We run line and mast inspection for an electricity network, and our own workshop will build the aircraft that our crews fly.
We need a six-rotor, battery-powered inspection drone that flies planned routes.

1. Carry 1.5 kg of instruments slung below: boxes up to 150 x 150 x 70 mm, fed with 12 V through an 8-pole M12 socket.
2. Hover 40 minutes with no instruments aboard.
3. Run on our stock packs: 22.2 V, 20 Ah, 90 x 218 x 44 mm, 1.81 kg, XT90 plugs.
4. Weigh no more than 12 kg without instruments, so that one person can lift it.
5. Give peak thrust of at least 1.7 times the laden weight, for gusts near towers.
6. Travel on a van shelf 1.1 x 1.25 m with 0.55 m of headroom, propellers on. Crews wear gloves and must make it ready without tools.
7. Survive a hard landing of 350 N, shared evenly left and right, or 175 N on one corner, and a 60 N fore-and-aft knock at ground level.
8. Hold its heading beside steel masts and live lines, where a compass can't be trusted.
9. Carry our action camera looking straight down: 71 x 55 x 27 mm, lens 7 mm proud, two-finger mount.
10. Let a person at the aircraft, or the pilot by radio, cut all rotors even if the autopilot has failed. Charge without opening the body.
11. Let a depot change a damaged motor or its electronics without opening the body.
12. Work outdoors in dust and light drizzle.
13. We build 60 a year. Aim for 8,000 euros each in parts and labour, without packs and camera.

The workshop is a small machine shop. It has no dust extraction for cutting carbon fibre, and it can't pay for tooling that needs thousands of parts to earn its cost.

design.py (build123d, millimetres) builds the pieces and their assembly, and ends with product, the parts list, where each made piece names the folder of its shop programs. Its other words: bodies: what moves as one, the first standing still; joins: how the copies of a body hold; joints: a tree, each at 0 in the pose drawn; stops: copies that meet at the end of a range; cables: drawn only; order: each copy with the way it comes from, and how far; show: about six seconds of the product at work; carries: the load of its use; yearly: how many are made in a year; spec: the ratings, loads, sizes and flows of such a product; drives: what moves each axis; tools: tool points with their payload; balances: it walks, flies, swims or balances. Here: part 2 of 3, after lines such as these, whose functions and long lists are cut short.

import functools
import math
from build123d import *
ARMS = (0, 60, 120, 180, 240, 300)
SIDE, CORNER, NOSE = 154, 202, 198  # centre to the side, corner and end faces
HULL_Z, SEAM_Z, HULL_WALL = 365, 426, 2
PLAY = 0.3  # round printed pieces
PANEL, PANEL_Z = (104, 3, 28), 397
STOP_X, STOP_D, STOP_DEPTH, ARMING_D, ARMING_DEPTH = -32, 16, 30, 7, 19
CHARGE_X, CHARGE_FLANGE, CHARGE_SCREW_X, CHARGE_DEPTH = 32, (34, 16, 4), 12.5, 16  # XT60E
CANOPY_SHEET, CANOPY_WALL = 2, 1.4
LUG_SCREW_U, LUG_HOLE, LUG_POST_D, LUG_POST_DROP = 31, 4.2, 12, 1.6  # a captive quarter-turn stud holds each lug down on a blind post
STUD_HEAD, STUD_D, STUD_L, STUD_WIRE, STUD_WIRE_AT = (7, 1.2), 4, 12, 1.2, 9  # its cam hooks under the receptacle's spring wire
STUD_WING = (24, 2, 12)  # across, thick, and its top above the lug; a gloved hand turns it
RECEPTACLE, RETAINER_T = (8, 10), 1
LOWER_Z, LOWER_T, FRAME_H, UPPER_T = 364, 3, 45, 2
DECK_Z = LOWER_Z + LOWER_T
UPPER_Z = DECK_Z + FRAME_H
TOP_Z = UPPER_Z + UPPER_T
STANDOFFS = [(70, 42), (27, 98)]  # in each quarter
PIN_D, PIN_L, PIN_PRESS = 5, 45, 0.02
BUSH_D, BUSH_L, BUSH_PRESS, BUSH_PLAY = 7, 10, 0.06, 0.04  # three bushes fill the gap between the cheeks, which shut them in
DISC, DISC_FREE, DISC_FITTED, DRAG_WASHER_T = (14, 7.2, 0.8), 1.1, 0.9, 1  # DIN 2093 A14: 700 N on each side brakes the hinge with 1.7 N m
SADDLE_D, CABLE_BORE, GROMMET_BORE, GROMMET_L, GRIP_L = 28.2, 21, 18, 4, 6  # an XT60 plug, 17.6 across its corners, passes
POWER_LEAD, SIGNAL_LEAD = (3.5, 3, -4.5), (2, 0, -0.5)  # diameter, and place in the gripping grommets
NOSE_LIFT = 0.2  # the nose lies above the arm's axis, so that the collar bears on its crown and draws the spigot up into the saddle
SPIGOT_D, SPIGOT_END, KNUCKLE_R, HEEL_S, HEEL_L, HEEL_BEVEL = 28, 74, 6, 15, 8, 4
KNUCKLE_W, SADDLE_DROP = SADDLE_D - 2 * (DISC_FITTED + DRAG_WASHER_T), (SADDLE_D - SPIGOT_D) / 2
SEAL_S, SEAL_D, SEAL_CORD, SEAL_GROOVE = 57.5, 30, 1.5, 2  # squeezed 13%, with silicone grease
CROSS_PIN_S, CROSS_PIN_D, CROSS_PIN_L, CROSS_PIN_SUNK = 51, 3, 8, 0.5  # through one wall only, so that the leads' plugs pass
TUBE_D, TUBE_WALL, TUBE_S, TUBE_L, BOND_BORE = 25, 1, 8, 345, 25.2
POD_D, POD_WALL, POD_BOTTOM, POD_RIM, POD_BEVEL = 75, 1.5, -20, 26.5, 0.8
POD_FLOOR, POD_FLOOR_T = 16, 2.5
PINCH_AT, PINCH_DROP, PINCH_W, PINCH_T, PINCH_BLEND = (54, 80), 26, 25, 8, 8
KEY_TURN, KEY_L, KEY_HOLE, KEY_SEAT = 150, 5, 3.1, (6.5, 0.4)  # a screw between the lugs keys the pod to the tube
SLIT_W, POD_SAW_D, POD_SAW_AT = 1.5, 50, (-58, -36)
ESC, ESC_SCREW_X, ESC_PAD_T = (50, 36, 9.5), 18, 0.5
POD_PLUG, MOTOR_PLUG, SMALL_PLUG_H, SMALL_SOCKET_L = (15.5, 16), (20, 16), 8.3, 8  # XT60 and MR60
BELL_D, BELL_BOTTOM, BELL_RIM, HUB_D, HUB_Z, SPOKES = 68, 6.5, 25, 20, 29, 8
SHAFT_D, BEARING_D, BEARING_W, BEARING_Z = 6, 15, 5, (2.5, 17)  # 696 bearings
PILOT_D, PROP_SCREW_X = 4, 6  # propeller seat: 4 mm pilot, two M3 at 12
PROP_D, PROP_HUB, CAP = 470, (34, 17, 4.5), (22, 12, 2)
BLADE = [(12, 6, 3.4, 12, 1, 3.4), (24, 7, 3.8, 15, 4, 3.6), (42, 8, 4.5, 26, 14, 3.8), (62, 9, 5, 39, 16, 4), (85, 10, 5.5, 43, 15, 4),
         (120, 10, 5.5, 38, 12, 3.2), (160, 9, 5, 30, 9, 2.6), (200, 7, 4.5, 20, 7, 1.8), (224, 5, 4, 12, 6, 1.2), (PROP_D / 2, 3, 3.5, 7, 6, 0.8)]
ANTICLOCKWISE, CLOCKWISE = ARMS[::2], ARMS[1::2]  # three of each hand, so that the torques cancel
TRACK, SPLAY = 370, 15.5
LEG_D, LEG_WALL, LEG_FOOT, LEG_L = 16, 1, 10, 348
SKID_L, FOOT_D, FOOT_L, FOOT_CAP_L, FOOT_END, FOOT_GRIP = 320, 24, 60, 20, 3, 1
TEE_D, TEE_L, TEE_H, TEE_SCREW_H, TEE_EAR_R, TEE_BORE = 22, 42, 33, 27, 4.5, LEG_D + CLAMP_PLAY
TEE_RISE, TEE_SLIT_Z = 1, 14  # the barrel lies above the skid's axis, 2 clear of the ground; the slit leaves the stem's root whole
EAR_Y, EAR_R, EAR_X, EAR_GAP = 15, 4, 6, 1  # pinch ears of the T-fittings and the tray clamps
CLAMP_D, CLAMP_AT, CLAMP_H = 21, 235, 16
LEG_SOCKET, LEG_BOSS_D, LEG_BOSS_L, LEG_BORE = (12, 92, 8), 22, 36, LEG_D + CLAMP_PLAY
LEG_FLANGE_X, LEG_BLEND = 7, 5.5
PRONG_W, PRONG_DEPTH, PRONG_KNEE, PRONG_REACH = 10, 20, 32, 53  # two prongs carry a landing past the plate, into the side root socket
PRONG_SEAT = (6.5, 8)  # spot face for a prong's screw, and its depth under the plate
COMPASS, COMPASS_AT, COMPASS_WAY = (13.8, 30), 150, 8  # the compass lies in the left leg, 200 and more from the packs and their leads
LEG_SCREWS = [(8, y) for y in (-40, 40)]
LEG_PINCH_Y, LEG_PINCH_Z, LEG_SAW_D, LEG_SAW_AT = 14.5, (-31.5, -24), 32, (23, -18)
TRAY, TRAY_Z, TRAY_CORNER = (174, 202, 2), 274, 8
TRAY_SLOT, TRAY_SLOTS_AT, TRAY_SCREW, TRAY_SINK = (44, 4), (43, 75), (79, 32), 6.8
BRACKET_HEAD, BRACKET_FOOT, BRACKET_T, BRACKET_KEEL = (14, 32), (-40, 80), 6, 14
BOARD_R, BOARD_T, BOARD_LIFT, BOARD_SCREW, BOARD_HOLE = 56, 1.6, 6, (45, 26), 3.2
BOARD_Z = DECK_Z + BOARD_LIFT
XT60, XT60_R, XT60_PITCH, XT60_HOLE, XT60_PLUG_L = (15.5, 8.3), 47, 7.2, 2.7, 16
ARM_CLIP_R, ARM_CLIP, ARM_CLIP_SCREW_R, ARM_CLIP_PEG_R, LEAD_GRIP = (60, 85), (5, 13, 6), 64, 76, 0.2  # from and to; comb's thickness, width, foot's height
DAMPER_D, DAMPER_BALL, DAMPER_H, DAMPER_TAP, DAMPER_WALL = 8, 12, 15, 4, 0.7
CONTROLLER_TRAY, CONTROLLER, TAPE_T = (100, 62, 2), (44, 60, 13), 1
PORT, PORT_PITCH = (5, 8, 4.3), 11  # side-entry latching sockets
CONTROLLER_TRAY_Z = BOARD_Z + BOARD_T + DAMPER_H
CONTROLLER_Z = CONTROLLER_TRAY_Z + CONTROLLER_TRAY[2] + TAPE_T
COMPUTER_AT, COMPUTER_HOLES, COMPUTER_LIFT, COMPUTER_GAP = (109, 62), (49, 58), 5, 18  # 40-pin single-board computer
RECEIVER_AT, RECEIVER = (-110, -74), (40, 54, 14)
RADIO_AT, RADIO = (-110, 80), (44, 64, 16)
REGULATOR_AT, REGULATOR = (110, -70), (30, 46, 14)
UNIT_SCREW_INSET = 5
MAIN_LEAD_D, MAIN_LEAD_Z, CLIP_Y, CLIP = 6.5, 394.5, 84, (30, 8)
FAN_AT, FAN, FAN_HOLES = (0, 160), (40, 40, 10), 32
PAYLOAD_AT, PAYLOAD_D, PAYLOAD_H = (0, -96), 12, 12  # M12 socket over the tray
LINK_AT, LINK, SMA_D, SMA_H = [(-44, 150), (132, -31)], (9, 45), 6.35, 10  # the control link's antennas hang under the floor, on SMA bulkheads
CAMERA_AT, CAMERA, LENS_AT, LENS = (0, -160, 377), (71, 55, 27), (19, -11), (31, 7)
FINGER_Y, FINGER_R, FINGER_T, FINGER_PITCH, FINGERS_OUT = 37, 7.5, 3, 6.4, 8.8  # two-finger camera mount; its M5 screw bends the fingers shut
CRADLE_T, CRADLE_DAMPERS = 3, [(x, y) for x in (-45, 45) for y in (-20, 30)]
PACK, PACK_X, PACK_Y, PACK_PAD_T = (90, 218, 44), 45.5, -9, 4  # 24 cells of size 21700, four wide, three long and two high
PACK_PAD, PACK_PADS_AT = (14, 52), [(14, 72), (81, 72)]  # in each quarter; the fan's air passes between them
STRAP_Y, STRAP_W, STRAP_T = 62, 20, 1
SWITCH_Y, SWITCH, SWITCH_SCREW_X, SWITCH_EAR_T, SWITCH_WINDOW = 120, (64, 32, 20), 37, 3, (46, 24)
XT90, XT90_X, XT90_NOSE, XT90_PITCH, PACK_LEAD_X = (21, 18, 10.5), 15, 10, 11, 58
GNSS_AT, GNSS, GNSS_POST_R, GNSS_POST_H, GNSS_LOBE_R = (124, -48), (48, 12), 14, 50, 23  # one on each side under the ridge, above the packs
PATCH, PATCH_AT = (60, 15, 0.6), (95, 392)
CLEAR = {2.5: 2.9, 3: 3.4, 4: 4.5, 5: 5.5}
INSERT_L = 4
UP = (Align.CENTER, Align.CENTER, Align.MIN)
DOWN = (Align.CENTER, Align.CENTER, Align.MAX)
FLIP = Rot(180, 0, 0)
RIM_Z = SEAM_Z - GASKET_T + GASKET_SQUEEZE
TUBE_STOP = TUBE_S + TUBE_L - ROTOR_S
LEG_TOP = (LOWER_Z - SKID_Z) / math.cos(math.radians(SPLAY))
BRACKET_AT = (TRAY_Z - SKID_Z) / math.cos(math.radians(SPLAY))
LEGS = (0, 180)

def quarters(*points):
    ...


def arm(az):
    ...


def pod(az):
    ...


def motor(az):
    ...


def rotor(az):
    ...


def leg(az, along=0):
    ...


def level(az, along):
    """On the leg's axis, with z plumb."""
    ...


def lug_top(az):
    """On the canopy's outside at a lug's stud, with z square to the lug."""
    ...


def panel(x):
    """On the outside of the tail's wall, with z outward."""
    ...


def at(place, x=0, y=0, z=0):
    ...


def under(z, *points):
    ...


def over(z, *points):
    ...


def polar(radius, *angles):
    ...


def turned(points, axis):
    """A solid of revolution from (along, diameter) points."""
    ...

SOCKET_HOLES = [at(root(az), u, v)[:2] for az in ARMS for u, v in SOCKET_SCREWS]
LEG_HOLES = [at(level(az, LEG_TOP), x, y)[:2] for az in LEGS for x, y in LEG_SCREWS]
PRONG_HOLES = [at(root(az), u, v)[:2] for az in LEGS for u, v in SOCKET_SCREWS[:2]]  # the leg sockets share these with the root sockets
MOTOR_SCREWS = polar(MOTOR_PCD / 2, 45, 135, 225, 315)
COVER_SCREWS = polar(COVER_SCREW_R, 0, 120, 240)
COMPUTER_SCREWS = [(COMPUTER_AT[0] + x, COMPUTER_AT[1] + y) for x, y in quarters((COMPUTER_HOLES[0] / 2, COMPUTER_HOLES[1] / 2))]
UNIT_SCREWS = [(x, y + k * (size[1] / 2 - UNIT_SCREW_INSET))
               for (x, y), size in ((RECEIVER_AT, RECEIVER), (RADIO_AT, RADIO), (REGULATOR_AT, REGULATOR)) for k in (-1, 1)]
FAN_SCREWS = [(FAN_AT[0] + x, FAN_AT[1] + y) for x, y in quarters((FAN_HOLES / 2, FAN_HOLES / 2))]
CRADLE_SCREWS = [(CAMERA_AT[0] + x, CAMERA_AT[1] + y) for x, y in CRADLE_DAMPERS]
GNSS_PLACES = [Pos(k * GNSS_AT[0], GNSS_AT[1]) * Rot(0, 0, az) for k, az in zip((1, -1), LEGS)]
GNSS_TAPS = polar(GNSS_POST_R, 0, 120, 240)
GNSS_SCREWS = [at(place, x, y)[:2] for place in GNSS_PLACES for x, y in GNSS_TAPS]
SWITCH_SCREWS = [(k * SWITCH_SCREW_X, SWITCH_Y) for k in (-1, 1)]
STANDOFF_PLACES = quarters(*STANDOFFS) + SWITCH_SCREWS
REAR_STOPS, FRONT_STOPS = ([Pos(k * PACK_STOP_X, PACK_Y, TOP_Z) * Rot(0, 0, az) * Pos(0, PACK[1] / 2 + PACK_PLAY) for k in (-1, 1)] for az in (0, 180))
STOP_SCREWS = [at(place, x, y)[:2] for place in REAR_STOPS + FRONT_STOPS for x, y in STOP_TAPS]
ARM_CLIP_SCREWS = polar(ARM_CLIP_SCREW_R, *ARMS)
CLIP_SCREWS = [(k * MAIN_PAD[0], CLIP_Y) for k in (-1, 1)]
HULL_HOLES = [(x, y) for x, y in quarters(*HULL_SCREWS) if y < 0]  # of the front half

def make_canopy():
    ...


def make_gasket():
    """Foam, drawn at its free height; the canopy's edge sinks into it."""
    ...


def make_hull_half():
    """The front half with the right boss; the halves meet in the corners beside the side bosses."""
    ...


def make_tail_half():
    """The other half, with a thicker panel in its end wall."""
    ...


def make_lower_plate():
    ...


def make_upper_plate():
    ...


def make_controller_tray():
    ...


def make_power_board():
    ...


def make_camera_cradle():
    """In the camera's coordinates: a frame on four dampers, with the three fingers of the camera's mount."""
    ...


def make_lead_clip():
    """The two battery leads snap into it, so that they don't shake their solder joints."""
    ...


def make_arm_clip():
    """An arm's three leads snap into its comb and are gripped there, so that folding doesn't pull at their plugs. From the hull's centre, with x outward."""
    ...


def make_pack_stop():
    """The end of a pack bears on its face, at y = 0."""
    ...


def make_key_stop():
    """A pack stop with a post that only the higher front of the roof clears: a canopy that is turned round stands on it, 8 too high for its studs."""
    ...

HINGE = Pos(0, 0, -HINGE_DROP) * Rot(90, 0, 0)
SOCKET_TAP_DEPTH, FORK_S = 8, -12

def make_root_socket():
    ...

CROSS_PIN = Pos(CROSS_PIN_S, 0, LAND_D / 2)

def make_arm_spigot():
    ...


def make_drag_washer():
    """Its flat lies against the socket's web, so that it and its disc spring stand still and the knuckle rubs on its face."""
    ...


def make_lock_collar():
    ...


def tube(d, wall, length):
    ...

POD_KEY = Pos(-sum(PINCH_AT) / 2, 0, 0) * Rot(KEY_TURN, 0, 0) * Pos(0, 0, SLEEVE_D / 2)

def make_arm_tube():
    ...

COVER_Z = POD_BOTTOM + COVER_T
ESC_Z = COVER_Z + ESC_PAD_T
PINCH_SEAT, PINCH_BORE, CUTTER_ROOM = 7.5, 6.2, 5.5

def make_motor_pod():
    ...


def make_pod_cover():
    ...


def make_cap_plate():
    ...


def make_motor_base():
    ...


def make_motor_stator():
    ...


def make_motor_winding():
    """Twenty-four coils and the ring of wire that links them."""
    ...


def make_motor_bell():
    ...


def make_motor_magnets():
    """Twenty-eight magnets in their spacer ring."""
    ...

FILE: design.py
def make_motor_shaft():
    """With its circlip."""
    z = BEARING_Z[0]
    return turned([(0.5, 0), (0.5, SHAFT_D), (z - 0.7, SHAFT_D), (z - 0.7, 9), (z, 9), (z, SHAFT_D), (HUB_Z, SHAFT_D), (HUB_Z, PILOT_D),
                   (HUB_Z + PROP_HUB[2] - 0.5, PILOT_D), (HUB_Z + PROP_HUB[2], PILOT_D - 1), (HUB_Z + PROP_HUB[2], 0)], Axis.Z)


def make_motor_bearing():
    return turned([(0, SHAFT_D), (0, 8.9), (0.3, 8.9), (0.3, 12.6), (0, 12.6), (0, BEARING_D), (BEARING_W, BEARING_D), (BEARING_W, 12.6), (BEARING_W - 0.3, 12.6),
                   (BEARING_W - 0.3, 8.9), (BEARING_W, 8.9), (BEARING_W, SHAFT_D)], Axis.Z)


@functools.cache
def make_anticlockwise_propeller():
    # the aerofoil round from its trailing edge: share of the chord behind the leading edge, share of the thickness above the chord
    foil = [(1, 0.08), (0.7, 0.62), (0.35, 0.85), (0.1, 0.55), (0, 0), (0.1, -0.2), (0.35, -0.15), (0.7, 0), (1, -0.08)]
    with BuildPart() as blade:
        for radius, lead, high, chord, pitch, thick in BLADE:
            with BuildSketch(Plane.YZ.offset(radius)):
                with BuildLine():
                    c, s = polar(1, pitch)[0]
                    points = [(lead - a * chord * c - b * thick * s, high - a * chord * s + b * thick * c - thick / 3) for a, b in foil]
                    Spline(*points)
                    Line(points[-1], points[0])
                make_face()
        loft()
    with BuildPart() as propeller:
        with BuildSketch():
            RectangleRounded(*PROP_HUB[:2], 6)
        extrude(amount=PROP_HUB[2])
        with Locations(Rot(), Rot(0, 0, 180)):
            add(blade.part)
        Hole(PILOT_D / 2 + 0.02)
        with Locations((-PROP_SCREW_X, 0), (PROP_SCREW_X, 0)):
            Hole(1.6)
    return propeller.part


def make_clockwise_propeller():
    with BuildPart() as propeller:
        add(make_anticlockwise_propeller())
        mirror(about=Plane.XZ, mode=Mode.REPLACE)
    return propeller.part


# ---------------------------------------------------------------- landing gear, in the leg's coordinates

LEG_TAPS = [Rot(0, SPLAY, 0) * Pos(x, y, 0) for x, y in LEG_SCREWS]
PRONG_SCREWS = [(x - at(leg(0, LEG_TOP))[0], y) for x, y in PRONG_HOLES[:2]]
LEG_STOP = LEG_FOOT + LEG_L - LEG_TOP
BRACKET_SCREWS = [(TRAY_SCREW[0] - at(leg(0, BRACKET_AT))[0], k * TRAY_SCREW[1]) for k in (-1, 1)]


def make_leg_socket():
    """Hidden under the hull."""
    with BuildPart() as socket:
        with BuildSketch(Plane.XY.offset(-LEG_BOSS_L)) as boss:
            Circle(LEG_BOSS_D / 2)
            Rectangle(2 * EAR_X, LEG_PINCH_Y + 4.5, align=(Align.CENTER, Align.MIN))
            fillet([v for v in boss.vertices() if 1 < v.Y < LEG_BOSS_D / 2], LEG_BLEND)
        extrude(amount=LEG_BOSS_L - PRONG_DEPTH)
        with BuildSketch(Plane.XY.offset(-PRONG_DEPTH)) as fork:
            add(boss.sketch_local)
            for _, y in PRONG_SCREWS:
                for a, b in (((0, 0), (PRONG_KNEE, y)), ((PRONG_KNEE, y), (PRONG_REACH - PRONG_W / 2, y))):
                    SlotCenterPoint((Vector(a) + b) / 2, b, PRONG_W)
            offset(amount=LEG_BLEND)
            offset(amount=-LEG_BLEND)
        extrude(amount=PRONG_DEPTH - LEG_SOCKET[2])
        with BuildSketch(Plane.XY.offset(-LEG_SOCKET[2])):
            add(fork.sketch_local)
            with Locations((LEG_FLANGE_X, 0)):
                RectangleRounded(*LEG_SOCKET[:2], 3)
            offset(amount=LEG_BLEND)
            offset(amount=-LEG_BLEND)
        extrude(amount=2 * LEG_SOCKET[2])
        split(bisect_by=Plane(Rot(0, SPLAY, 0)), keep=Keep.BOTTOM)
        add(turned([(-LEG_BOSS_L, 0), (-LEG_BOSS_L, LEG_BORE + 1), (0.5 - LEG_BOSS_L, LEG_BORE), (LEG_STOP, LEG_BORE), (LEG_STOP, 0)], Axis.Z), mode=Mode.SUBTRACT)
        Hole(COMPASS_WAY / 2)
        with BuildSketch(Plane.YZ):
            with Locations((LEG_SAW_AT[0], LEG_SAW_AT[1] - LEG_BOSS_L / 2)):
                SlotCenterToCenter(LEG_BOSS_L, LEG_SAW_D, rotation=90)
        extrude(amount=SLIT_W / 2, both=True, mode=Mode.SUBTRACT)
        with Locations(*[Pos(0, LEG_PINCH_Y, z) * Rot(0, -90, 0) for z in LEG_PINCH_Z]):
            Cylinder(1.5, LEG_BOSS_D, mode=Mode.SUBTRACT)
            Cylinder(CLEAR[3] / 2, LEG_BOSS_D, align=UP, mode=Mode.SUBTRACT)
        with Locations(*LEG_TAPS):
            Cylinder(2, 2 * LEG_SOCKET[2], align=DOWN, mode=Mode.SUBTRACT)
        with Locations(*[Rot(0, SPLAY, 0) * Pos(x, y, -PRONG_SEAT[1]) for x, y in PRONG_SCREWS]):
            Cylinder(CLEAR[3] / 2, PRONG_DEPTH, mode=Mode.SUBTRACT)
            Cylinder(PRONG_SEAT[0] / 2, PRONG_DEPTH, align=DOWN, mode=Mode.SUBTRACT)
    return socket.part


def make_leg():
    return tube(LEG_D, LEG_WALL, LEG_L)


def make_skid():
    return tube(LEG_D, LEG_WALL, SKID_L)


def make_t_fitting():
    with BuildPart() as tee:
        with Locations((0, 0, TEE_RISE)):
            Cylinder(TEE_D / 2, TEE_L, rotation=(90, 0, 0))
            Cylinder(TEE_D / 2, TEE_H - TEE_RISE, align=UP)
        with BuildSketch(Plane.YZ):
            with Locations((0, TEE_SCREW_H)):
                SlotCenterToCenter(2 * EAR_Y, 2 * TEE_EAR_R)
        extrude(amount=EAR_X, both=True)
        # leg and skid are bonded in, and two screws close the slit on the leg
        add(turned([(LEG_FOOT, 0), (LEG_FOOT, TEE_BORE), (TEE_H - 0.5, TEE_BORE), (TEE_H, TEE_BORE + 1), (TEE_H, 0)], Axis.Z), mode=Mode.SUBTRACT)
        add(turned([(-TEE_L / 2, 0), (-TEE_L / 2, TEE_BORE), (TEE_L / 2 - 0.5, TEE_BORE), (TEE_L / 2, TEE_BORE + 1), (TEE_L / 2, 0)], Axis.X), rotation=(0, 0, 90),
            mode=Mode.SUBTRACT)
        with Locations((0, 0, TEE_SLIT_Z)):
            Box(EAR_GAP, TEE_L, TEE_H, align=UP, mode=Mode.SUBTRACT)
        with Locations(*[Pos(0, k * EAR_Y, TEE_SCREW_H) * Rot(0, 90, 0) for k in (-1, 1)]):
            Cylinder(1.5, 2 * EAR_X, mode=Mode.SUBTRACT)
            Cylinder(CLEAR[3] / 2, EAR_X, align=DOWN, mode=Mode.SUBTRACT)
    return tee.part


def make_skid_sleeve():
    """Its open end is at z = 0."""
    with BuildPart() as sleeve:
        add(turned([(0, LEG_D), (0, FOOT_D - 0.6), (FOOT_L - FOOT_CAP_L, FOOT_D - 0.6), (FOOT_L - FOOT_CAP_L, FOOT_D), (FOOT_L, FOOT_D), (FOOT_L, 0),
                    (FOOT_L - FOOT_END, 0), (FOOT_L - FOOT_END, LEG_D - FOOT_GRIP), (2, LEG_D - FOOT_GRIP)], Axis.Z))
        ends = sleeve.edges().filter_by(GeomType.CIRCLE).group_by(Axis.Z)
        fillet([ends[0].sort_by(SortBy.RADIUS)[-1], *ends[-1]], 1.5)
    return sleeve.part


def make_clamp_half():
    """One ear is tapped and the other is drilled, so that two halves make a clamp."""
    with BuildPart() as half:
        Cylinder(CLAMP_D / 2, CLAMP_H)
        with BuildSketch(Plane.YZ):
            SlotCenterToCenter(2 * EAR_Y, 2 * EAR_R)
        extrude(amount=EAR_X)
        Cylinder(LEG_D / 2, CLAMP_H, mode=Mode.SUBTRACT)
        split(bisect_by=Plane.YZ.offset(EAR_GAP / 2), keep=Keep.TOP)
        for y, d in ((EAR_Y, CLEAR[3]), (-EAR_Y, 3)):
            with Locations(Pos(0, y, 0) * Rot(0, 90, 0)):
                Hole(d / 2)
    return half.part


def make_tray_bracket():
    """Level, with its origin on the leg's axis under the tray."""
    (out, head), (foot, wide) = BRACKET_HEAD, BRACKET_FOOT
    edge = TRAY[0] / 2 - at(leg(0, BRACKET_AT))[0]
    with BuildPart() as bracket:
        with BuildSketch() as plan:
            half = [(out, head / 2), (2 - out, head / 2), (edge, wide / 2), (foot, wide / 2)]
            Polygon(*half, *[(x, -y) for x, y in half[::-1]], align=None)
            fillet(plan.vertices(), 1.5)
        extrude(amount=-BRACKET_T)
        for z, x0, x1, w in ((BRACKET_T, edge, out, head), (BRACKET_KEEL, 2 - out, out, CLAMP_D - 3)):
            with BuildSketch(Plane.XY.offset(-z)):
                with Locations((x0, 0)):
                    RectangleRounded(x1 - x0, w, 1.5, align=(Align.MIN, Align.CENTER))
        loft()
        # a neck that stands on the clamp
        with BuildSketch(Plane(Rot(0, -SPLAY, 0)).offset(CLAMP_AT + CLAMP_H - BRACKET_AT)):
            Circle(CLAMP_D / 2)
        extrude(amount=BRACKET_KEEL + 2)
        # the clamps are pushed up until the inner side of each hole wedges on the converging legs
        with Locations(Rot(0, -SPLAY, 0) * Pos(PLAY - 0.05, 0, 0)):
            Hole(LEG_D / 2 + PLAY)
        with Locations(*BRACKET_SCREWS):
            Hole(2)
    return bracket.part


def make_tray():
    with BuildPart() as tray:
        with BuildSketch():
            RectangleRounded(*TRAY[:2], TRAY_CORNER)
            with GridLocations(2 * TRAY_SLOTS_AT[0], 0, 2, 1):
                SlotOverall(*TRAY_SLOT, rotation=90, mode=Mode.SUBTRACT)
            with GridLocations(0, 2 * TRAY_SLOTS_AT[1], 1, 2):
                SlotOverall(*TRAY_SLOT, mode=Mode.SUBTRACT)
        extrude(amount=TRAY[2])
        with Locations(*over(TRAY[2], *quarters(TRAY_SCREW))):
            CounterSinkHole(CLEAR[3] / 2, TRAY_SINK / 2, counter_sink_angle=90)
    return tray.part


# ---------------------------------------------------------------- standard parts

CAP_HEAD = {2: (3.8, 2, 1.5), 3: (5.5, 3, 2.5), 5: (8.5, 5, 4)}  # ISO 4762: across, high, key
BUTTON_HEAD = {2.5: (4.7, 1.4, 1.5), 3: (5.7, 1.65, 2), 4: (7.6, 2.2, 2.5)}  # ISO 7380
LOCK_NUT = {3: (5.5, 2.4, 4), 5: (8, 4.7, 6.2)}  # ISO 10511: flats, height of the hexagon, height in all


def screw(d, length, head, key):
    with BuildPart() as part:
        add(turned([(-length, 0), (-length, 0.76 * d), (0.12 * d - length, d), (0, d), *head, (head[-1][0], 0)], Axis.Z))
        with BuildSketch(Plane.XY.offset(head[-1][0])):
            RegularPolygon(key / 2, 6, major_radius=False)
        extrude(amount=-0.55 * head[-1][0], mode=Mode.SUBTRACT)
    return part.part


@functools.cache
def make_cap_screw(d, length):
    across, high, key = CAP_HEAD[d]
    return screw(d, length, [(0, across), (0.9 * high, across), (high, 0.9 * across)], key)


@functools.cache
def make_button_screw(d, length):
    across, high, key = BUTTON_HEAD[d]
    return screw(d, length, [(0, across), (0.15 * high, across), (0.4 * high, 0.91 * across), (high, 1.2 * key)], key)


def make_countersunk_screw(d, length):
    """ISO 10642; its origin is the middle of its top."""
    with BuildPart() as part:
        add(turned([(-length, 0), (-length, 0.8 * d), (0.1 * d - length, d), (-0.62 * d, d), (0, 2.24 * d), (0, 0)], Axis.Z))
        with BuildSketch():
            RegularPolygon(BUTTON_HEAD[d][2] / 2, 6, major_radius=False)
        extrude(amount=-0.4 * d, mode=Mode.SUBTRACT)
    return part.part


def hexagon(flats, d, length):
    with BuildPart() as part:
        with BuildSketch():
            RegularPolygon(flats / 2, 6, major_radius=False)
            Circle(d / 2, mode=Mode.SUBTRACT)
        extrude(amount=length)
    return part.part


def make_lock_nut(d):
    flats, body, high = LOCK_NUT[d]
    with BuildPart() as nut:
        add(hexagon(flats, d, body))
        add(turned([(body, d), (body, 0.94 * flats), (high, 0.8 * flats), (high, d)], Axis.Z))
    return nut.part


def make_standoff():
    return hexagon(5.5, 3, FRAME_H)


def make_computer_standoff():
    return hexagon(4.5, 2.5, COMPUTER_GAP)


def make_antenna_post():
    """Tapped below, with a stud on top."""
    with BuildPart() as post:
        add(hexagon(5.5, 3, GNSS_POST_H))
        with Locations((0, 0, GNSS_POST_H / 2)):
            Cylinder(1.5, GNSS_POST_H / 2 + 5, align=UP)
    return post.part


def make_board_spacer():
    return tube(6, 1.4, BOARD_LIFT)


def make_computer_spacer():
    return tube(5, 1.15, COMPUTER_LIFT)


@functools.cache
def make_insert(d):
    return turned([(0, d), (0, d + 1), (-INSERT_L, d + 1), (-INSERT_L, d)], Axis.Z)


def make_dowel(d, length):
    return turned([(0, 0), (0, 0.8 * d), (0.1 * d, d), (length - 0.1 * d, d), (length, 0.8 * d), (length, 0)], Axis.Z)


def make_hinge_bush(length):
    """At its free size; its bore closes as it is pressed in."""
    bore = PIN_D + BUSH_PLAY + BUSH_PRESS
    return turned([(0, bore), (0, BUSH_D - 0.6), (0.5, BUSH_D + BUSH_PRESS), (length, BUSH_D + BUSH_PRESS), (length, bore)], Axis.Z)


def make_collar_seal():
    with BuildPart() as ring:
        Torus((SEAL_D + SEAL_CORD) / 2, SEAL_CORD / 2)
    return ring.part


def make_hinge_spring():
    """A disc spring at its free height, its rim at z = 0; its cone leads it in between the socket's cheeks, which press it down to its fitted height."""
    outer, bore, thick = DISC
    return turned([(0, outer), (thick, outer), (DISC_FREE, bore), (DISC_FREE - thick, bore)], Axis.Z)


def make_grommet():
    return tube(CABLE_BORE - 0.1, (CABLE_BORE - 0.1 - GROMMET_BORE) / 2, GROMMET_L)


def make_gripping_grommet():
    """Slit, so that it goes round the leads once their plugs are through, and squeezed onto them by its seat."""
    with BuildPart() as grommet:
        with BuildSketch(Plane.YZ):
            Circle(CABLE_BORE / 2 + LEAD_GRIP)
            for d, y, z in (POWER_LEAD, (POWER_LEAD[0], -POWER_LEAD[1], POWER_LEAD[2]), SIGNAL_LEAD):
                with Locations((y, z)):
                    Circle(d / 2, mode=Mode.SUBTRACT)
                    Rectangle(0.2, CABLE_BORE, align=(Align.CENTER, Align.MAX if y else Align.MIN), mode=Mode.SUBTRACT)
        extrude(amount=GRIP_L)
    return grommet.part


def make_damper():
    """A hollow, thin-walled silicone ball between two bosses that are tapped M3."""
    with BuildPart() as damper:
        with BuildSketch(Plane.XZ):
            with Locations((DAMPER_BALL / 2 - (DAMPER_H / 2 - DAMPER_TAP + 1), DAMPER_H / 2)):
                Circle(DAMPER_H / 2 - DAMPER_TAP + 1)
                Circle(DAMPER_H / 2 - DAMPER_TAP + 1 - DAMPER_WALL, mode=Mode.SUBTRACT)
            with Locations((DAMPER_D / 2 - 1, 0)):
                Rectangle(DAMPER_BALL, DAMPER_H, align=(Align.MIN, Align.MIN), mode=Mode.INTERSECT)
            with Locations((1.5, DAMPER_TAP / 2), (1.5, DAMPER_H - DAMPER_TAP / 2)):
                Rectangle(DAMPER_D / 2 - 1.5, DAMPER_TAP, align=(Align.MIN, Align.CENTER))
        revolve(axis=Axis.Z)
    return damper.part


def make_canopy_stud():
    """A quarter-turn stud, shut. Its origin is under its head; the retainer rides on its waist, the wire lies along x and the wing along y."""
    (across, high), (wide, thick, tall), slot = STUD_HEAD, STUD_WING, STUD_WIRE + 0.1
    with BuildPart() as stud:
        add(turned([(-STUD_L, 0), (-STUD_L, STUD_D - 1.5), (1 - STUD_L, STUD_D), (-7, STUD_D), (-7, STUD_D - 0.6), (-CANOPY_WALL, STUD_D - 0.6), (-CANOPY_WALL, STUD_D),
                    (0, STUD_D), (0, across), (0.3, across), (high, across - 2.5), (high, 0)], Axis.Z))
        with BuildSketch(Plane.YZ) as wing:
            Polygon((-2, high / 2), (2, high / 2), (wide / 2, 5), (wide / 2, tall), (-wide / 2, tall), (-wide / 2, 5), align=None)
            fillet(wing.vertices().group_by(Axis.Y)[-1], 3)
        extrude(amount=thick / 2, both=True)
        with BuildSketch(Plane.XY.offset(-STUD_WIRE_AT - STUD_WIRE / 2)):
            with PolarLocations(0, 2):
                with Locations((-slot / 2, -slot / 2)):
                    Rectangle(STUD_D, STUD_D, align=(Align.MIN, Align.MIN))
        extrude(amount=slot, mode=Mode.SUBTRACT)
        with Locations((0, 0, -STUD_WIRE_AT)):
            Box(slot, STUD_D, STUD_L, align=DOWN, mode=Mode.SUBTRACT)
    return stud.part


def make_canopy_receptacle():
    """Knurled outside, with a funnel and a spring wire across it. In the stud's coordinates."""
    top = -LUG_POST_DROP - RETAINER_T
    with BuildPart() as receptacle:
        add(turned([(top, STUD_D + 3), (top, RECEPTACLE[0]), (top - RECEPTACLE[1], RECEPTACLE[0]), (top - RECEPTACLE[1], STUD_D + 0.3), (top - 1.5, STUD_D + 0.3)], Axis.Z))
        with Locations((0, 0, -STUD_WIRE_AT)):
            Cylinder(STUD_WIRE / 2, STUD_D + 2, rotation=(0, 90, 0))
    return receptacle.part


def make_stud_retainer():
    return tube(RECEPTACLE[0] - 0.4, (RECEPTACLE[0] - 0.4 - STUD_D + 0.5) / 2, RETAINER_T)


def pad(length, width, thick, corner=1):
    with BuildPart() as part:
        with BuildSketch():
            RectangleRounded(length, width, corner)
        extrude(amount=thick)
    return part.part


# ---------------------------------------------------------------- bought equipment

UNIT_TAP = 6  # depth of the tapped holes under a unit
MODEM = (30, 52, 0.8)  # M.2 key B, 3052
COMPUTER_Z = DECK_Z + COMPUTER_LIFT
SHIELD_Z = COMPUTER_Z + BOARD_T + COMPUTER_GAP
MODEM_LIFT, MODEM_GRIP = 1.6, 3
POD_SOCKET, MOTOR_SOCKET = Pos(-14, -10, ESC[2]), Pos(-14, 8, ESC[2])  # their mouths face away from the arm, so that a pull on the leads can't unplug them
USB_PORTS, USB_Y, USB_Z, USB_NOSE, USB_PLUG = (1, 19), 54, 12, (12, 9, 4.5), (15, 10, 8)  # USB A
SHIELD_PORTS = {"supply": Pos(-16.5, -32.5) * Rot(0, 0, -90), **{name: Pos(-28, y) * Rot(0, 0, 180) for name, y in (("serial", -4), ("fan", 8), ("modem", 20))}}
CONTROLLER_PORTS = {(az, k): Rot(0, 0, az) * Pos(CONTROLLER[az // 90 % 2] / 2, k * PORT_PITCH, CONTROLLER[2] / 2)
                    for az in (0, 90, 180, 270) for k in ((-1, 0, 1) if az % 180 else (-2, -1, 0, 1, 2))}
CAMERA_PORT = Pos(CAMERA[0] / 2, 10, 19)
XT90_Y, XT90_Z = SWITCH_Y + SWITCH[1] / 2, TOP_Z + SWITCH[2] / 2
INWARD = (Align.MAX, Align.CENTER, Align.CENTER)
PACK_Z = TOP_Z + PACK_PAD_T


def small_plug(width, length):
    """Keyed by two bevels. Its mouth is at the origin, on what it lies on, and its leads leave toward +x."""
    with BuildPart() as plug:
        with BuildSketch(Plane.YZ) as face:
            Rectangle(width, SMALL_PLUG_H, align=(Align.CENTER, Align.MIN))
            chamfer(face.vertices().group_by(Axis.X)[0], 1.2)
        extrude(amount=length)
        with Locations((0, 0, SMALL_PLUG_H / 2)):
            Box(SMALL_SOCKET_L - 1, width - 3 + PLUG_GRIP, SMALL_PLUG_H - 2 + PLUG_GRIP, align=(Align.MAX, Align.CENTER, Align.CENTER))
    return plug.part


def make_speed_controller():
    """Potted, with a socket for the arm's leads and one for the motor's."""
    with BuildPart() as esc:
        add(pad(*ESC, 3))
        for place, (width, _) in ((POD_SOCKET, POD_PLUG), (MOTOR_SOCKET, MOTOR_PLUG)):
            with Locations(place * Pos(0, 0, SMALL_PLUG_H / 2)):
                Box(SMALL_SOCKET_L, width, SMALL_PLUG_H, align=(Align.MAX, Align.CENTER, Align.CENTER))
                Box(SMALL_SOCKET_L - 1, width - 3, SMALL_PLUG_H - 2, align=(Align.MAX, Align.CENTER, Align.CENTER), mode=Mode.SUBTRACT)
        with Locations((-ESC_SCREW_X, 0), (ESC_SCREW_X, 0)):
            Cylinder(1.5, UNIT_TAP, align=UP, mode=Mode.SUBTRACT)
    return esc.part


def make_thermal_pad():
    return pad(2 * ESC_SCREW_X - 7, ESC[1] - 2, ESC_PAD_T)


def unit(size):
    """A finned case with a plug socket at each end and side, and two tapped holes underneath."""
    with BuildPart() as case:
        add(pad(*size, 3))
        with Locations((0, 0, size[2])):
            with GridLocations(5, 0, int(size[0] / 5) - 2, 1):
                Box(2.5, size[1] - 10, 3, align=DOWN, mode=Mode.SUBTRACT)
        with Locations(*[(0, k * (size[1] / 2 - UNIT_SCREW_INSET)) for k in (-1, 1)]):
            Cylinder(1.5, UNIT_TAP, align=UP, mode=Mode.SUBTRACT)
        with Locations((0, 0, size[2] / 2 + 2)):
            Box(12, size[1] + 4, 4.5)
        with Locations((0, 0, size[2] / 2 - 2)):
            Box(size[0] + 4, 20, 4.5)
    return case.part


def make_flight_controller():
    with BuildPart() as controller:
        add(pad(*CONTROLLER, 4))
        chamfer(controller.edges().group_by(Axis.Z)[-1], 1.5)
        with Locations(*CONTROLLER_PORTS.values()):
            Box(*PORT, align=INWARD, mode=Mode.SUBTRACT)
    return controller.part


def make_computer():
    """85 x 56, with four M2.5 holes on 58 x 49 round its origin and a 40-pin header."""
    with BuildPart() as computer:
        with BuildSketch():
            with Locations((0, 10)):
                RectangleRounded(56, 85, 3)
            with GridLocations(*COMPUTER_HOLES, 2, 2):
                Circle(1.35, mode=Mode.SUBTRACT)
        extrude(amount=BOARD_T)
        with Locations((0, 0, BOARD_T)):
            for x, w, h in ((-18, 16, 13.5), *[(x, 14.5, 16) for x in USB_PORTS]):
                with Locations((x, USB_Y)):
                    Box(w, 18, h, align=(Align.CENTER, Align.MAX, Align.MIN))
            with Locations(*[(x, USB_Y, z) for x in USB_PORTS for z in (USB_Z - 8, USB_Z)]):
                Box(*USB_NOSE, align=(Align.CENTER, Align.MAX, Align.CENTER), mode=Mode.SUBTRACT)
            with Locations((-COMPUTER_HOLES[0] / 2, 0)):
                Box(5, 51, 8.5, align=UP)
            Box(24, 24, 9, align=UP)
    return computer.part


def make_usb_plug():
    """Angled: its lead leaves upward."""
    with BuildPart() as plug:
        Box(*USB_PLUG, align=(Align.CENTER, Align.MIN, Align.CENTER))
        Box(USB_NOSE[0] + PLUG_GRIP, USB_NOSE[1], USB_NOSE[2] + PLUG_GRIP, align=(Align.CENTER, Align.MAX, Align.CENTER))
    return plug.part


def make_modem_board():
    """65 x 56, with an M.2 socket and its post, a SIM holder, and a stacking header that feeds the computer and brings its serial and fan pins up to sockets."""
    with BuildPart() as board:
        with BuildSketch():
            RectangleRounded(56, 65, 3)
            with GridLocations(*COMPUTER_HOLES, 2, 2):
                Circle(1.35, mode=Mode.SUBTRACT)
        extrude(amount=BOARD_T)
        with Locations((-COMPUTER_HOLES[0] / 2, 0)):
            Box(5, 51, COMPUTER_GAP - 8.5, align=DOWN)
        with Locations((0, MODEM_GRIP - MODEM[1] / 2, BOARD_T)):
            Box(22, 2 * MODEM_GRIP, 4, align=(Align.CENTER, Align.MAX, Align.MIN))
            with Locations((0, 0, MODEM_LIFT)):
                Box(22, MODEM_GRIP, MODEM[2], align=(Align.CENTER, Align.MAX, Align.MIN), mode=Mode.SUBTRACT)
        with Locations((0, MODEM[1] / 2, BOARD_T)):
            Cylinder(2.75, MODEM_LIFT, align=UP)
            Cylinder(1, 2 * MODEM_LIFT, mode=Mode.SUBTRACT)
        with Locations((23, 0, BOARD_T)):
            Box(9, 14, 1.5, align=UP)
        with Locations(*[place * Pos(0, 0, BOARD_T + 3) for place in SHIELD_PORTS.values()]):
            Box(PORT[0] + 1, PORT[1] + 1, 6, align=INWARD)
            Box(*PORT, align=INWARD, mode=Mode.SUBTRACT)
    return board.part


def make_modem():
    with BuildPart() as modem:
        Box(*MODEM, align=UP)
        with Locations((0, MODEM[1] / 2)):
            Hole(1.1)
        with Locations((0, 0, MODEM[2])):
            Box(MODEM[0] - 4, MODEM[1] - 16, 3, align=UP)
            with GridLocations(4, 0, 7, 1):
                Box(1.2, MODEM[1] - 16, 8, align=UP)
    return modem.part


def make_fan():
    with BuildPart() as fan:
        with BuildSketch():
            RectangleRounded(*FAN[:2], 3)
            Circle(FAN[0] / 2 - 1.5, mode=Mode.SUBTRACT)
            Circle(9)
            with PolarLocations(14, 7):
                Rectangle(11, 3, rotation=25)
            with GridLocations(FAN_HOLES, FAN_HOLES, 2, 2):
                Circle(CLEAR[3] / 2, mode=Mode.SUBTRACT)
        extrude(amount=FAN[2])
    return fan.part


def make_arming_button():
    """It goes in from inside; its origin is on the panel's outside."""
    with BuildPart() as button:
        add(turned([(-14, 0), (-14, 9.5), (-PANEL[1], 9.5), (-PANEL[1], ARMING_D), (3, ARMING_D), (3, 4), (8, 4), (8, 0)], Axis.Z))
        with Locations((0, 0, -14)):
            Box(6, 0.6, ARMING_DEPTH - 14, align=DOWN)
    return button.part


def make_button_nut():
    return hexagon(10, ARMING_D, 1.8)


def make_stop_button():
    """A mushroom head that latches when it is struck, and is turned to let go. It goes in from outside."""
    with BuildPart() as button:
        add(turned([(-STOP_DEPTH, 0), (-STOP_DEPTH, STOP_D - 1.5), (-10, STOP_D - 1.5), (-10, STOP_D), (0, STOP_D), (0, 20), (5, 20), (5, 13), (9, 13), (9, 26), (16, 26),
                    (16, 0)], Axis.Z))
        fillet(button.edges().sort_by(Axis.Z)[-1], 4)
    return button.part

def make_charging_socket():
    """XT60E-F, with its tapped flange behind the panel."""
    with BuildPart() as socket:
        Box(*XT60, CHARGE_DEPTH, align=DOWN)
        with BuildSketch(Plane.XY.offset(-PANEL[1])):
            RectangleRounded(*CHARGE_FLANGE[:2], 4)
            with GridLocations(2 * CHARGE_SCREW_X, 0, 2, 1):
                Circle(1.5, mode=Mode.SUBTRACT)
        extrude(amount=-CHARGE_FLANGE[2])
        with GridLocations(XT60_PITCH, 0, 2, 1):
            Cylinder(1.75, 8, align=DOWN, mode=Mode.SUBTRACT)
    return socket.part


def make_payload_socket():
    """Its flange lies under the floor, at z = 0."""
    return turned([(-2, 0), (-2, 9), (-8, 9), (-8, PAYLOAD_D), (-2, PAYLOAD_D), (-2, 16), (0, 16), (0, PAYLOAD_D), (LOWER_T + PAYLOAD_H, PAYLOAD_D), (LOWER_T + PAYLOAD_H, 0)], Axis.Z)


def make_link_antenna():
    """With its bulkhead; its shoulder lies under the floor, at z = 0."""
    with BuildPart() as antenna:
        add(turned([(-LINK[1], 0), (-LINK[1], LINK[0] - 2), (-10, LINK[0]), (0, LINK[0]), (0, SMA_D), (SMA_H, SMA_D), (SMA_H, 0)], Axis.Z))
        fillet(antenna.edges().sort_by(Axis.Z)[0], 2.5)
    return antenna.part


def make_compass():
    with BuildPart() as compass:
        Cylinder(COMPASS[0] / 2, COMPASS[1], align=UP)
        chamfer(compass.edges().filter_by(GeomType.CIRCLE), 1)
    return compass.part


def make_satellite_antenna():
    with BuildPart() as antenna:
        Cylinder(GNSS[0] / 2, GNSS[1], align=UP)
        fillet(antenna.edges().sort_by(Axis.Z)[-1], 6)
        with Locations(*GNSS_TAPS):
            Cylinder(1.5, UNIT_TAP, align=UP, mode=Mode.SUBTRACT)
    return antenna.part


def make_camera():
    """An action camera, lens down, with the two fingers of its mount."""
    with BuildPart() as camera:
        add(pad(*CAMERA, 7))
        with BuildSketch():
            with Locations(LENS_AT):
                RectangleRounded(LENS[0], LENS[0], 5)
        extrude(amount=-LENS[1])
        with Locations((*LENS_AT, -LENS[1])):
            Cylinder(10, 1, align=UP, mode=Mode.SUBTRACT)
        with Locations(CAMERA_PORT):
            Box(*PORT, align=INWARD, mode=Mode.SUBTRACT)
        with BuildSketch(*[Plane.YZ.offset(k * FINGER_PITCH / 2) for k in (-1, 1)]):
            with Locations((FINGER_Y, CAMERA[2] / 2)):
                Circle(FINGER_R)
                Rectangle(FINGER_Y - CAMERA[1] / 2 + 1, 2 * FINGER_R, align=(Align.MAX, Align.CENTER))
                Circle(2.6, mode=Mode.SUBTRACT)
        extrude(amount=FINGER_T / 2, both=True)
    return camera.part


XT60_MOUTH, XT60_NOSE, PLUG_GRIP = XT60_R + 7.65, (13.8, 6.4, 7.7), 0.04


def make_arm_socket():
    """XT60PW-F, keyed by two bevels, on the top of the board with x outward."""
    with BuildPart() as socket:
        with Locations((XT60_MOUTH, 0, 0)):
            Box(9.5, *XT60, align=(Align.MAX, Align.CENTER, Align.MIN))
        extrude(keyed(*XT60_NOSE[:2]), XT60_NOSE[2])
    return socket.part


def keyed(width, height):
    with BuildSketch(Plane.YZ.offset(XT60_MOUTH)) as face:
        with Locations((0, XT60[1] / 2)):
            Rectangle(width, height)
        chamfer(face.vertices().group_by(Axis.X)[0], 2)
    return face.sketch


def make_arm_plug():
    with BuildPart() as plug:
        extrude(keyed(XT60[0], XT60[1] - 0.1), XT60_PLUG_L)
        extrude(keyed(XT60_NOSE[0] - PLUG_GRIP, XT60_NOSE[1] - PLUG_GRIP), XT60_NOSE[2], mode=Mode.SUBTRACT)
    return plug.part


def make_main_switch():
    """A finned case on two ears. Its two XT90 sockets face aft, and its leads leave underneath."""
    with BuildPart() as case:
        add(pad(*SWITCH, 2))
        with BuildSketch():
            SlotCenterToCenter(2 * SWITCH_SCREW_X, 10)
            with GridLocations(2 * SWITCH_SCREW_X, 0, 2, 1):
                Circle(CLEAR[3] / 2, mode=Mode.SUBTRACT)
        extrude(amount=SWITCH_EAR_T)
        with Locations((0, 0, SWITCH[2])):
            with GridLocations(5, 0, 11, 1):
                Box(2.5, SWITCH[1], 3, align=DOWN, mode=Mode.SUBTRACT)
        with Locations(*[(k * XT90_X, SWITCH[1] / 2, SWITCH[2] / 2) for k in (-1, 1)]):
            Box(XT90[0] - 2, 2 * XT90_NOSE, XT90[2] - 2, mode=Mode.SUBTRACT)
    return case.part


def make_battery_plug():
    with BuildPart() as plug:
        Box(*XT90, align=(Align.CENTER, Align.MIN, Align.CENTER))
        Box(XT90[0] - 2 + PLUG_GRIP, 2 * XT90_NOSE, XT90[2] - 2 + PLUG_GRIP)
    return plug.part


def make_battery():
    with BuildPart() as pack:
        Box(*PACK, align=UP)
        fillet(pack.edges(), 3)
    return pack.part


def make_battery_strap():
    """Round both packs and under the upper plate."""
    wide, high = 2 * PACK_X + PACK[0], PACK_Z + PACK[2] - UPPER_Z
    with BuildPart() as strap:
        with BuildSketch(Plane.XZ):
            with Locations((0, high / 2)):
                RectangleRounded(wide + 2 * STRAP_T, high + 2 * STRAP_T, 1 + STRAP_T)
                RectangleRounded(wide, high, 1, mode=Mode.SUBTRACT)
        extrude(amount=STRAP_W / 2, both=True)
    return strap.part


# ---------------------------------------------------------------- assembly

ALONG_X, ALONG_Y = Rot(0, 90, 0), Rot(-90, 0, 0)
HULL_POSTS = HULL_HOLES + [(-x, -y) for x, y in HULL_HOLES]
LOWER_FRAME_SCREWS = [hole for hole in SOCKET_HOLES if hole not in PRONG_HOLES] + STANDOFF_PLACES
LUG_POSTS = (240, 300, 0, 60, 120, 180)
PATCHES = [Pos(k * (SIDE - HULL_WALL), y, PATCH_AT[1]) * Rot(0, -90 * k, 0) * Rot(0, 0, 90) for y in (-PATCH_AT[0], PATCH_AT[0]) for k in (-1, 1)]
HINGE_SIDES = [HINGE * turn * Pos(0, 0, KNUCKLE_W / 2) for turn in (Rot(), FLIP)]
FINGERS = Pos(*CAMERA_AT) * Pos(0, FINGER_Y, CAMERA[2] / 2) * ALONG_X

if __name__ == "__main__":
    root_socket, spigot, collar, arm_tube = make_root_socket(), make_arm_spigot(), make_lock_collar(), make_arm_tube()
    hinge_pin, cross_pin, bush, seal = make_dowel(PIN_D, PIN_L), make_dowel(CROSS_PIN_D, CROSS_PIN_L), make_hinge_bush(BUSH_L), make_collar_seal()
    motor_pod, cover, esc, thermal_pad, cap_plate = make_motor_pod(), make_pod_cover(), make_speed_controller(), make_thermal_pad(), make_cap_plate()
    base, stator, winding, bearing = make_motor_base(), make_motor_stator(), make_motor_winding(), make_motor_bearing()
    bell, magnets, shaft = make_motor_bell(), make_motor_magnets(), make_motor_shaft()
    anticlockwise, clockwise = make_anticlockwise_propeller(), make_clockwise_propeller()
    leg_socket, leg_tube, tee, skid, sleeve = make_leg_socket(), make_leg(), make_t_fitting(), make_skid(), make_skid_sleeve()
    clamp_half, bracket, standoff, spacer = make_clamp_half(), make_tray_bracket(), make_standoff(), make_board_spacer()
    damper, arm_socket, arm_plug, arm_clip, usb_plug = make_damper(), make_arm_socket(), make_arm_plug(), make_arm_clip(), make_usb_plug()
    hinge_spring, drag_washer, gripping_grommet = make_hinge_spring(), make_drag_washer(), make_gripping_grommet()
    stud, receptacle, retainer, pack_stop, key_stop = make_canopy_stud(), make_canopy_receptacle(), make_stud_retainer(), make_pack_stop(), make_key_stop()
    computer_spacer, computer_standoff, post = make_computer_spacer(), make_computer_standoff(), make_antenna_post()
    patch, link_antenna, satellite_antenna = pad(*PATCH), make_link_antenna(), make_satellite_antenna()
    battery, battery_plug, strap, pack_pad = make_battery(), make_battery_plug(), make_battery_strap(), pad(*PACK_PAD, PACK_PAD_T)
    m3x6, m3x8, m3x12, grommet = make_button_screw(3, 6), make_button_screw(3, 8), make_button_screw(3, 12), make_grommet()
    assembly = Compound(children=[
        Pos(0, 0, LOWER_Z) * make_lower_plate(),  # Lower plate-1
        Pos(0, 0, UPPER_Z) * make_upper_plate(),  # Upper plate-1
        *[place * standoff for place in over(DECK_Z, *STANDOFF_PLACES)],  # Standoff
        *[place * m3x8 for place in under(LOWER_Z, *LOWER_FRAME_SCREWS)],  # Lower frame screw
        *[place * m3x8 for place in over(TOP_Z, *SOCKET_HOLES, *quarters(*STANDOFFS))],  # Upper frame screw
        make_hull_half(),  # Hull half-1
        make_tail_half(),  # Tail half-1
        panel(STOP_X) * make_stop_button(),  # Stop button-1
        panel(STOP_X) * FLIP * Pos(0, 0, PANEL[1]) * hexagon(19, STOP_D, 3),  # Stop button nut-1
        panel(0) * make_arming_button(),  # Arming button-1
        panel(0) * make_button_nut(),  # Button nut-1
        panel(CHARGE_X) * make_charging_socket(),  # Charging socket-1
        *[panel(CHARGE_X + k * CHARGE_SCREW_X) * m3x8 for k in (-1, 1)],  # Charging socket screw
        *[place * make_insert(3) for place in under(DECK_Z, *HULL_POSTS)],  # Hull insert
        *[place * m3x8 for place in under(LOWER_Z, *HULL_POSTS)],  # Hull screw
        Pos(0, 0, RIM_Z) * make_gasket(),  # Gasket-1
        make_canopy(),  # Canopy-1
        *[lug_top(az) * receptacle for az in LUG_POSTS],  # Canopy receptacle
        *[lug_top(az) * Pos(0, 0, -LUG_POST_DROP - RETAINER_T) * retainer for az in LUG_POSTS],  # Stud retainer
        *[lug_top(az) * stud for az in LUG_POSTS],  # Canopy stud
        *[arm(az) * root_socket for az in ARMS],  # Root socket
        *[arm(az) * HINGE * Pos(0, 0, -PIN_L / 2) * hinge_pin for az in ARMS],  # Hinge pin
        *[arm(az) * spigot for az in ARMS],  # Arm spigot
        *[arm(az) * HINGE * turn * Pos(0, 0, SPIGOT_D / 2 - BUSH_L) * bush for az in ARMS for turn in (Rot(), FLIP)],  # Hinge bush
        *[arm(az) * HINGE * Pos(0, 0, BUSH_L - SPIGOT_D / 2) * make_hinge_bush(SPIGOT_D - 2 * BUSH_L) for az in ARMS],  # Centre bush
        *[arm(az) * side * drag_washer for az in ARMS for side in HINGE_SIDES],  # Drag washer
        *[arm(az) * side * Pos(0, 0, DRAG_WASHER_T) * hinge_spring for az in ARMS for side in HINGE_SIDES],  # Hinge spring
        *[arm(az) * Pos(SEAL_S, 0, 0) * ALONG_X * seal for az in ARMS],  # Collar seal
        *[arm(az) * collar for az in ARMS],  # Lock collar
        *[arm(az) * Pos(FORK_S, 0, NOSE_LIFT) * ALONG_X * grommet for az in ARMS],  # Socket grommet
        *[arm(az) * gripping_grommet for az in ARMS],  # Spigot grommet
        *[pod(az) * Pos(TUBE_STOP, 0, 0) * FLIP * gripping_grommet for az in ARMS],  # Pod grommet
        *[arm(az) * Pos(TUBE_S, 0, 0) * arm_tube for az in ARMS],  # Arm tube
        *[arm(az) * CROSS_PIN * Pos(0, 0, -CROSS_PIN_SUNK - CROSS_PIN_L) * cross_pin for az in ARMS],  # Cross pin
        *[pod(az) * motor_pod for az in ARMS],  # Motor pod
        *[pod(az) * Pos(-x, PINCH_SEAT, -PINCH_DROP) * ALONG_Y * make_cap_screw(3, 16) for az in ARMS for x in PINCH_AT],  # Pod pinch screw
        *[pod(az) * POD_KEY * Pos(0, 0, -KEY_SEAT[1]) * make_button_screw(3, KEY_L) for az in ARMS],  # Pod key screw
        *[pod(az) * Pos(0, 0, POD_BOTTOM) * cover for az in ARMS],  # Pod cover
        *[pod(az) * place * m3x6 for az in ARMS for place in under(POD_BOTTOM, *COVER_SCREWS)],  # Cover screw
        *[pod(az) * Pos(0, 0, COVER_Z) * thermal_pad for az in ARMS],  # Thermal pad
        *[pod(az) * Pos(0, 0, ESC_Z) * esc for az in ARMS],  # Speed controller
        *[pod(az) * Pos(0, 0, ESC_Z) * POD_SOCKET * small_plug(*POD_PLUG) for az in ARMS],  # Pod plug
        *[pod(az) * Pos(0, 0, ESC_Z) * MOTOR_SOCKET * small_plug(*MOTOR_PLUG) for az in ARMS],  # Motor plug
        *[pod(az) * place * m3x6 for az in ARMS for place in under(POD_BOTTOM, (-ESC_SCREW_X, 0), (ESC_SCREW_X, 0))],  # Speed controller screw
        *[motor(az) * base for az in ARMS],  # Motor base
        *[motor(az) * stator for az in ARMS],  # Motor stator
        *[motor(az) * winding for az in ARMS],  # Motor winding
        *[motor(az) * Pos(0, 0, z) * bearing for az in ARMS for z in BEARING_Z],  # Motor bearing
        *[rotor(az) * shaft for az in ARMS],  # Motor shaft
        *[rotor(az) * bell for az in ARMS],  # Motor bell
        *[rotor(az) * magnets for az in ARMS],  # Motor magnets
        *[motor(az) * place * m3x8 for az in ARMS for place in under(-POD_FLOOR_T, *MOTOR_SCREWS)],  # Motor screw
        *[rotor(az) * Pos(0, 0, HUB_Z) * anticlockwise for az in ANTICLOCKWISE],  # Anticlockwise propeller
        *[rotor(az) * Pos(0, 0, HUB_Z) * clockwise for az in CLOCKWISE],  # Clockwise propeller
        *[rotor(az) * Pos(0, 0, HUB_Z + PROP_HUB[2]) * cap_plate for az in ARMS],  # Cap plate
        *[rotor(az) * Pos(k * PROP_SCREW_X, 0, HUB_Z + PROP_HUB[2] + CAP[2]) * m3x12 for az in ARMS for k in (-1, 1)],  # Propeller screw
        *[leg(az, LEG_TOP) * leg_socket for az in LEGS],  # Leg socket
        *[place * make_button_screw(4, 10) for place in over(DECK_Z, *LEG_HOLES)],  # Leg socket screw
        *[place * make_button_screw(3, 16) for place in under(LOWER_Z - PRONG_SEAT[1], *PRONG_HOLES)],  # Prong screw
        *[leg(az, LEG_TOP) * Pos(-EAR_X, LEG_PINCH_Y, z) * ALONG_X * FLIP * make_cap_screw(3, 12) for az in LEGS for z in LEG_PINCH_Z],  # Leg pinch screw
        *[leg(az, LEG_FOOT) * leg_tube for az in LEGS],  # Leg
        leg(LEGS[1], COMPASS_AT) * make_compass(),  # Compass-1
        *[leg(az) * tee for az in LEGS],  # T fitting
        *[leg(az) * Pos(-EAR_X, k * EAR_Y, TEE_SCREW_H) * ALONG_X * FLIP * m3x12 for az in LEGS for k in (-1, 1)],  # T screw
        *[leg(az) * ALONG_Y * Pos(0, 0, -SKID_L / 2) * skid for az in LEGS],  # Skid
        *[leg(az) * ALONG_Y * turn * Pos(0, 0, SKID_L / 2 + FOOT_END - FOOT_L) * sleeve for az in LEGS for turn in (Rot(), FLIP)],  # Skid sleeve
        *[leg(az, CLAMP_AT + CLAMP_H / 2) * Rot(0, 0, turn) * clamp_half for az in LEGS for turn in LEGS],  # Clamp half
        *[leg(az, CLAMP_AT + CLAMP_H / 2) * Rot(0, 0, turn) * Pos(EAR_X, EAR_Y, 0) * ALONG_X * m3x12 for az in LEGS for turn in LEGS],  # Clamp screw
        *[level(az, BRACKET_AT) * bracket for az in LEGS],  # Tray bracket
        *[level(az, BRACKET_AT) * Pos(x, y) * make_insert(3) for az in LEGS for x, y in BRACKET_SCREWS],  # Tray insert
        Pos(0, 0, TRAY_Z) * make_tray(),  # Tray-1
        *[place * make_countersunk_screw(3, 6) for place in over(TRAY_Z + TRAY[2], *quarters(TRAY_SCREW))],  # Tray screw
        *[place * spacer for place in over(DECK_Z, *quarters(BOARD_SCREW))],  # Board spacer
        Pos(0, 0, BOARD_Z) * make_power_board(),  # Power board-1
        *[Rot(0, 0, az) * Pos(0, 0, BOARD_Z + BOARD_T) * arm_socket for az in ARMS],  # Arm socket
        *[Rot(0, 0, az) * Pos(0, 0, BOARD_Z + BOARD_T) * arm_plug for az in ARMS],  # Arm plug
        *[Rot(0, 0, az) * Pos(0, 0, DECK_Z) * arm_clip for az in ARMS],  # Arm clip
        *[place * make_insert(3) for place in under(DECK_Z, *ARM_CLIP_SCREWS)],  # Arm clip insert
        *[place * m3x8 for place in under(LOWER_Z, *ARM_CLIP_SCREWS)],  # Arm clip screw
        *[place * damper for place in over(BOARD_Z + BOARD_T, *quarters(BOARD_SCREW))],  # Controller damper
        *[place * make_button_screw(3, 14) for place in under(LOWER_Z, *quarters(BOARD_SCREW))],  # Board screw
        Pos(0, 0, CONTROLLER_TRAY_Z) * make_controller_tray(),  # Controller tray-1
        *[place * m3x6 for place in over(CONTROLLER_Z - TAPE_T, *quarters(BOARD_SCREW))],  # Controller tray screw
        Pos(0, 0, CONTROLLER_Z - TAPE_T) * pad(CONTROLLER[0] - 4, CONTROLLER[1] - 4, TAPE_T),  # Controller tape-1
        Pos(0, 0, CONTROLLER_Z) * make_flight_controller(),  # Flight controller-1
        *[place * computer_spacer for place in over(DECK_Z, *COMPUTER_SCREWS)],  # Computer spacer
        Pos(*COMPUTER_AT, COMPUTER_Z) * make_computer(),  # Computer-1
        *[Pos(*COMPUTER_AT, COMPUTER_Z + BOARD_T) * Pos(x, USB_Y, USB_Z) * usb_plug for x in USB_PORTS],  # USB plug
        *[place * computer_standoff for place in over(COMPUTER_Z + BOARD_T, *COMPUTER_SCREWS)],  # Computer standoff
        *[place * make_button_screw(2.5, 16) for place in under(LOWER_Z, *COMPUTER_SCREWS)],  # Computer screw
        Pos(*COMPUTER_AT, SHIELD_Z) * make_modem_board(),  # Modem board-1
        Pos(*COMPUTER_AT, SHIELD_Z + BOARD_T + MODEM_LIFT) * make_modem(),  # Modem-1
        Pos(*COMPUTER_AT, SHIELD_Z + BOARD_T + MODEM_LIFT) * Pos(0, MODEM[1] / 2, MODEM[2]) * make_cap_screw(2, 3),  # Modem screw-1
        *[place * make_button_screw(2.5, 6) for place in over(SHIELD_Z + BOARD_T, *COMPUTER_SCREWS)],  # Modem board screw
        Pos(*RECEIVER_AT, DECK_Z) * unit(RECEIVER),  # RTK receiver-1
        Pos(*RADIO_AT, DECK_Z) * unit(RADIO),  # Control radio-1
        Pos(*REGULATOR_AT, DECK_Z) * unit(REGULATOR),  # Regulator-1
        Pos(*FAN_AT, DECK_Z) * make_fan(),  # Fan-1
        *[place * make_button_screw(3, 18) for place in under(LOWER_Z, *FAN_SCREWS)],  # Fan screw
        *[place * make_lock_nut(3) for place in over(DECK_Z + FAN[2], *FAN_SCREWS)],  # Fan nut
        Pos(0, CLIP_Y, DECK_Z) * make_lead_clip(),  # Lead clip-1
        *[place * make_insert(3) for place in under(DECK_Z, *CLIP_SCREWS)],  # Clip insert
        *[place * m3x8 for place in under(LOWER_Z, *UNIT_SCREWS, *CLIP_SCREWS)],  # Unit screw
        Pos(*PAYLOAD_AT, LOWER_Z) * make_payload_socket(),  # Payload socket-1
        Pos(*PAYLOAD_AT, DECK_Z) * hexagon(15, PAYLOAD_D, 3),  # Payload socket nut-1
        *[place * link_antenna for place in over(LOWER_Z, *LINK_AT)],  # Link antenna
        *[place * hexagon(8, SMA_D, 2) for place in over(DECK_Z, *LINK_AT)],  # Link antenna nut
        *[place * patch for place in PATCHES],  # Cellular antenna
        *[place * damper for place in over(DECK_Z, *CRADLE_SCREWS)],  # Camera damper
        Pos(*CAMERA_AT) * make_camera_cradle(),  # Camera cradle-1
        *[place * m3x6 for place in over(DECK_Z + DAMPER_H + CRADLE_T, *CRADLE_SCREWS) + under(LOWER_Z, *CRADLE_SCREWS)],  # Cradle screw
        Pos(*CAMERA_AT) * make_camera(),  # Camera-1
        FINGERS * Pos(0, 0, FINGERS_OUT) * make_cap_screw(5, 25),  # Camera screw-1
        FINGERS * FLIP * Pos(0, 0, FINGERS_OUT) * make_lock_nut(5),  # Camera nut-1
        *[place * post for place in over(TOP_Z, *GNSS_SCREWS)],  # Antenna post
        *[place * Pos(0, 0, TOP_Z + GNSS_POST_H) * satellite_antenna for place in GNSS_PLACES],  # Satellite antenna
        Pos(0, SWITCH_Y, TOP_Z) * make_main_switch(),  # Main switch-1
        *[place * m3x12 for place in over(TOP_Z + SWITCH_EAR_T, *SWITCH_SCREWS)],  # Main switch screw
        *[place * pack_stop for place in REAR_STOPS],  # Pack stop
        *[place * key_stop for place in FRONT_STOPS],  # Key stop
        *[place * make_insert(3) for place in under(TOP_Z, *STOP_SCREWS)],  # Stop insert
        *[place * m3x6 for place in under(UPPER_Z, *GNSS_SCREWS, *STOP_SCREWS)],  # Upper plate screw
        *[place * pack_pad for place in over(TOP_Z, *quarters(*PACK_PADS_AT))],  # Battery pad
        *[Pos(k * PACK_X, PACK_Y, PACK_Z) * battery for k in (-1, 1)],  # Battery
        *[Pos(k * XT90_X, XT90_Y, XT90_Z) * battery_plug for k in (-1, 1)],  # Battery plug
        *[Pos(0, k * STRAP_Y, UPPER_Z) * strap for k in (-1, 1)],  # Battery strap
    ])
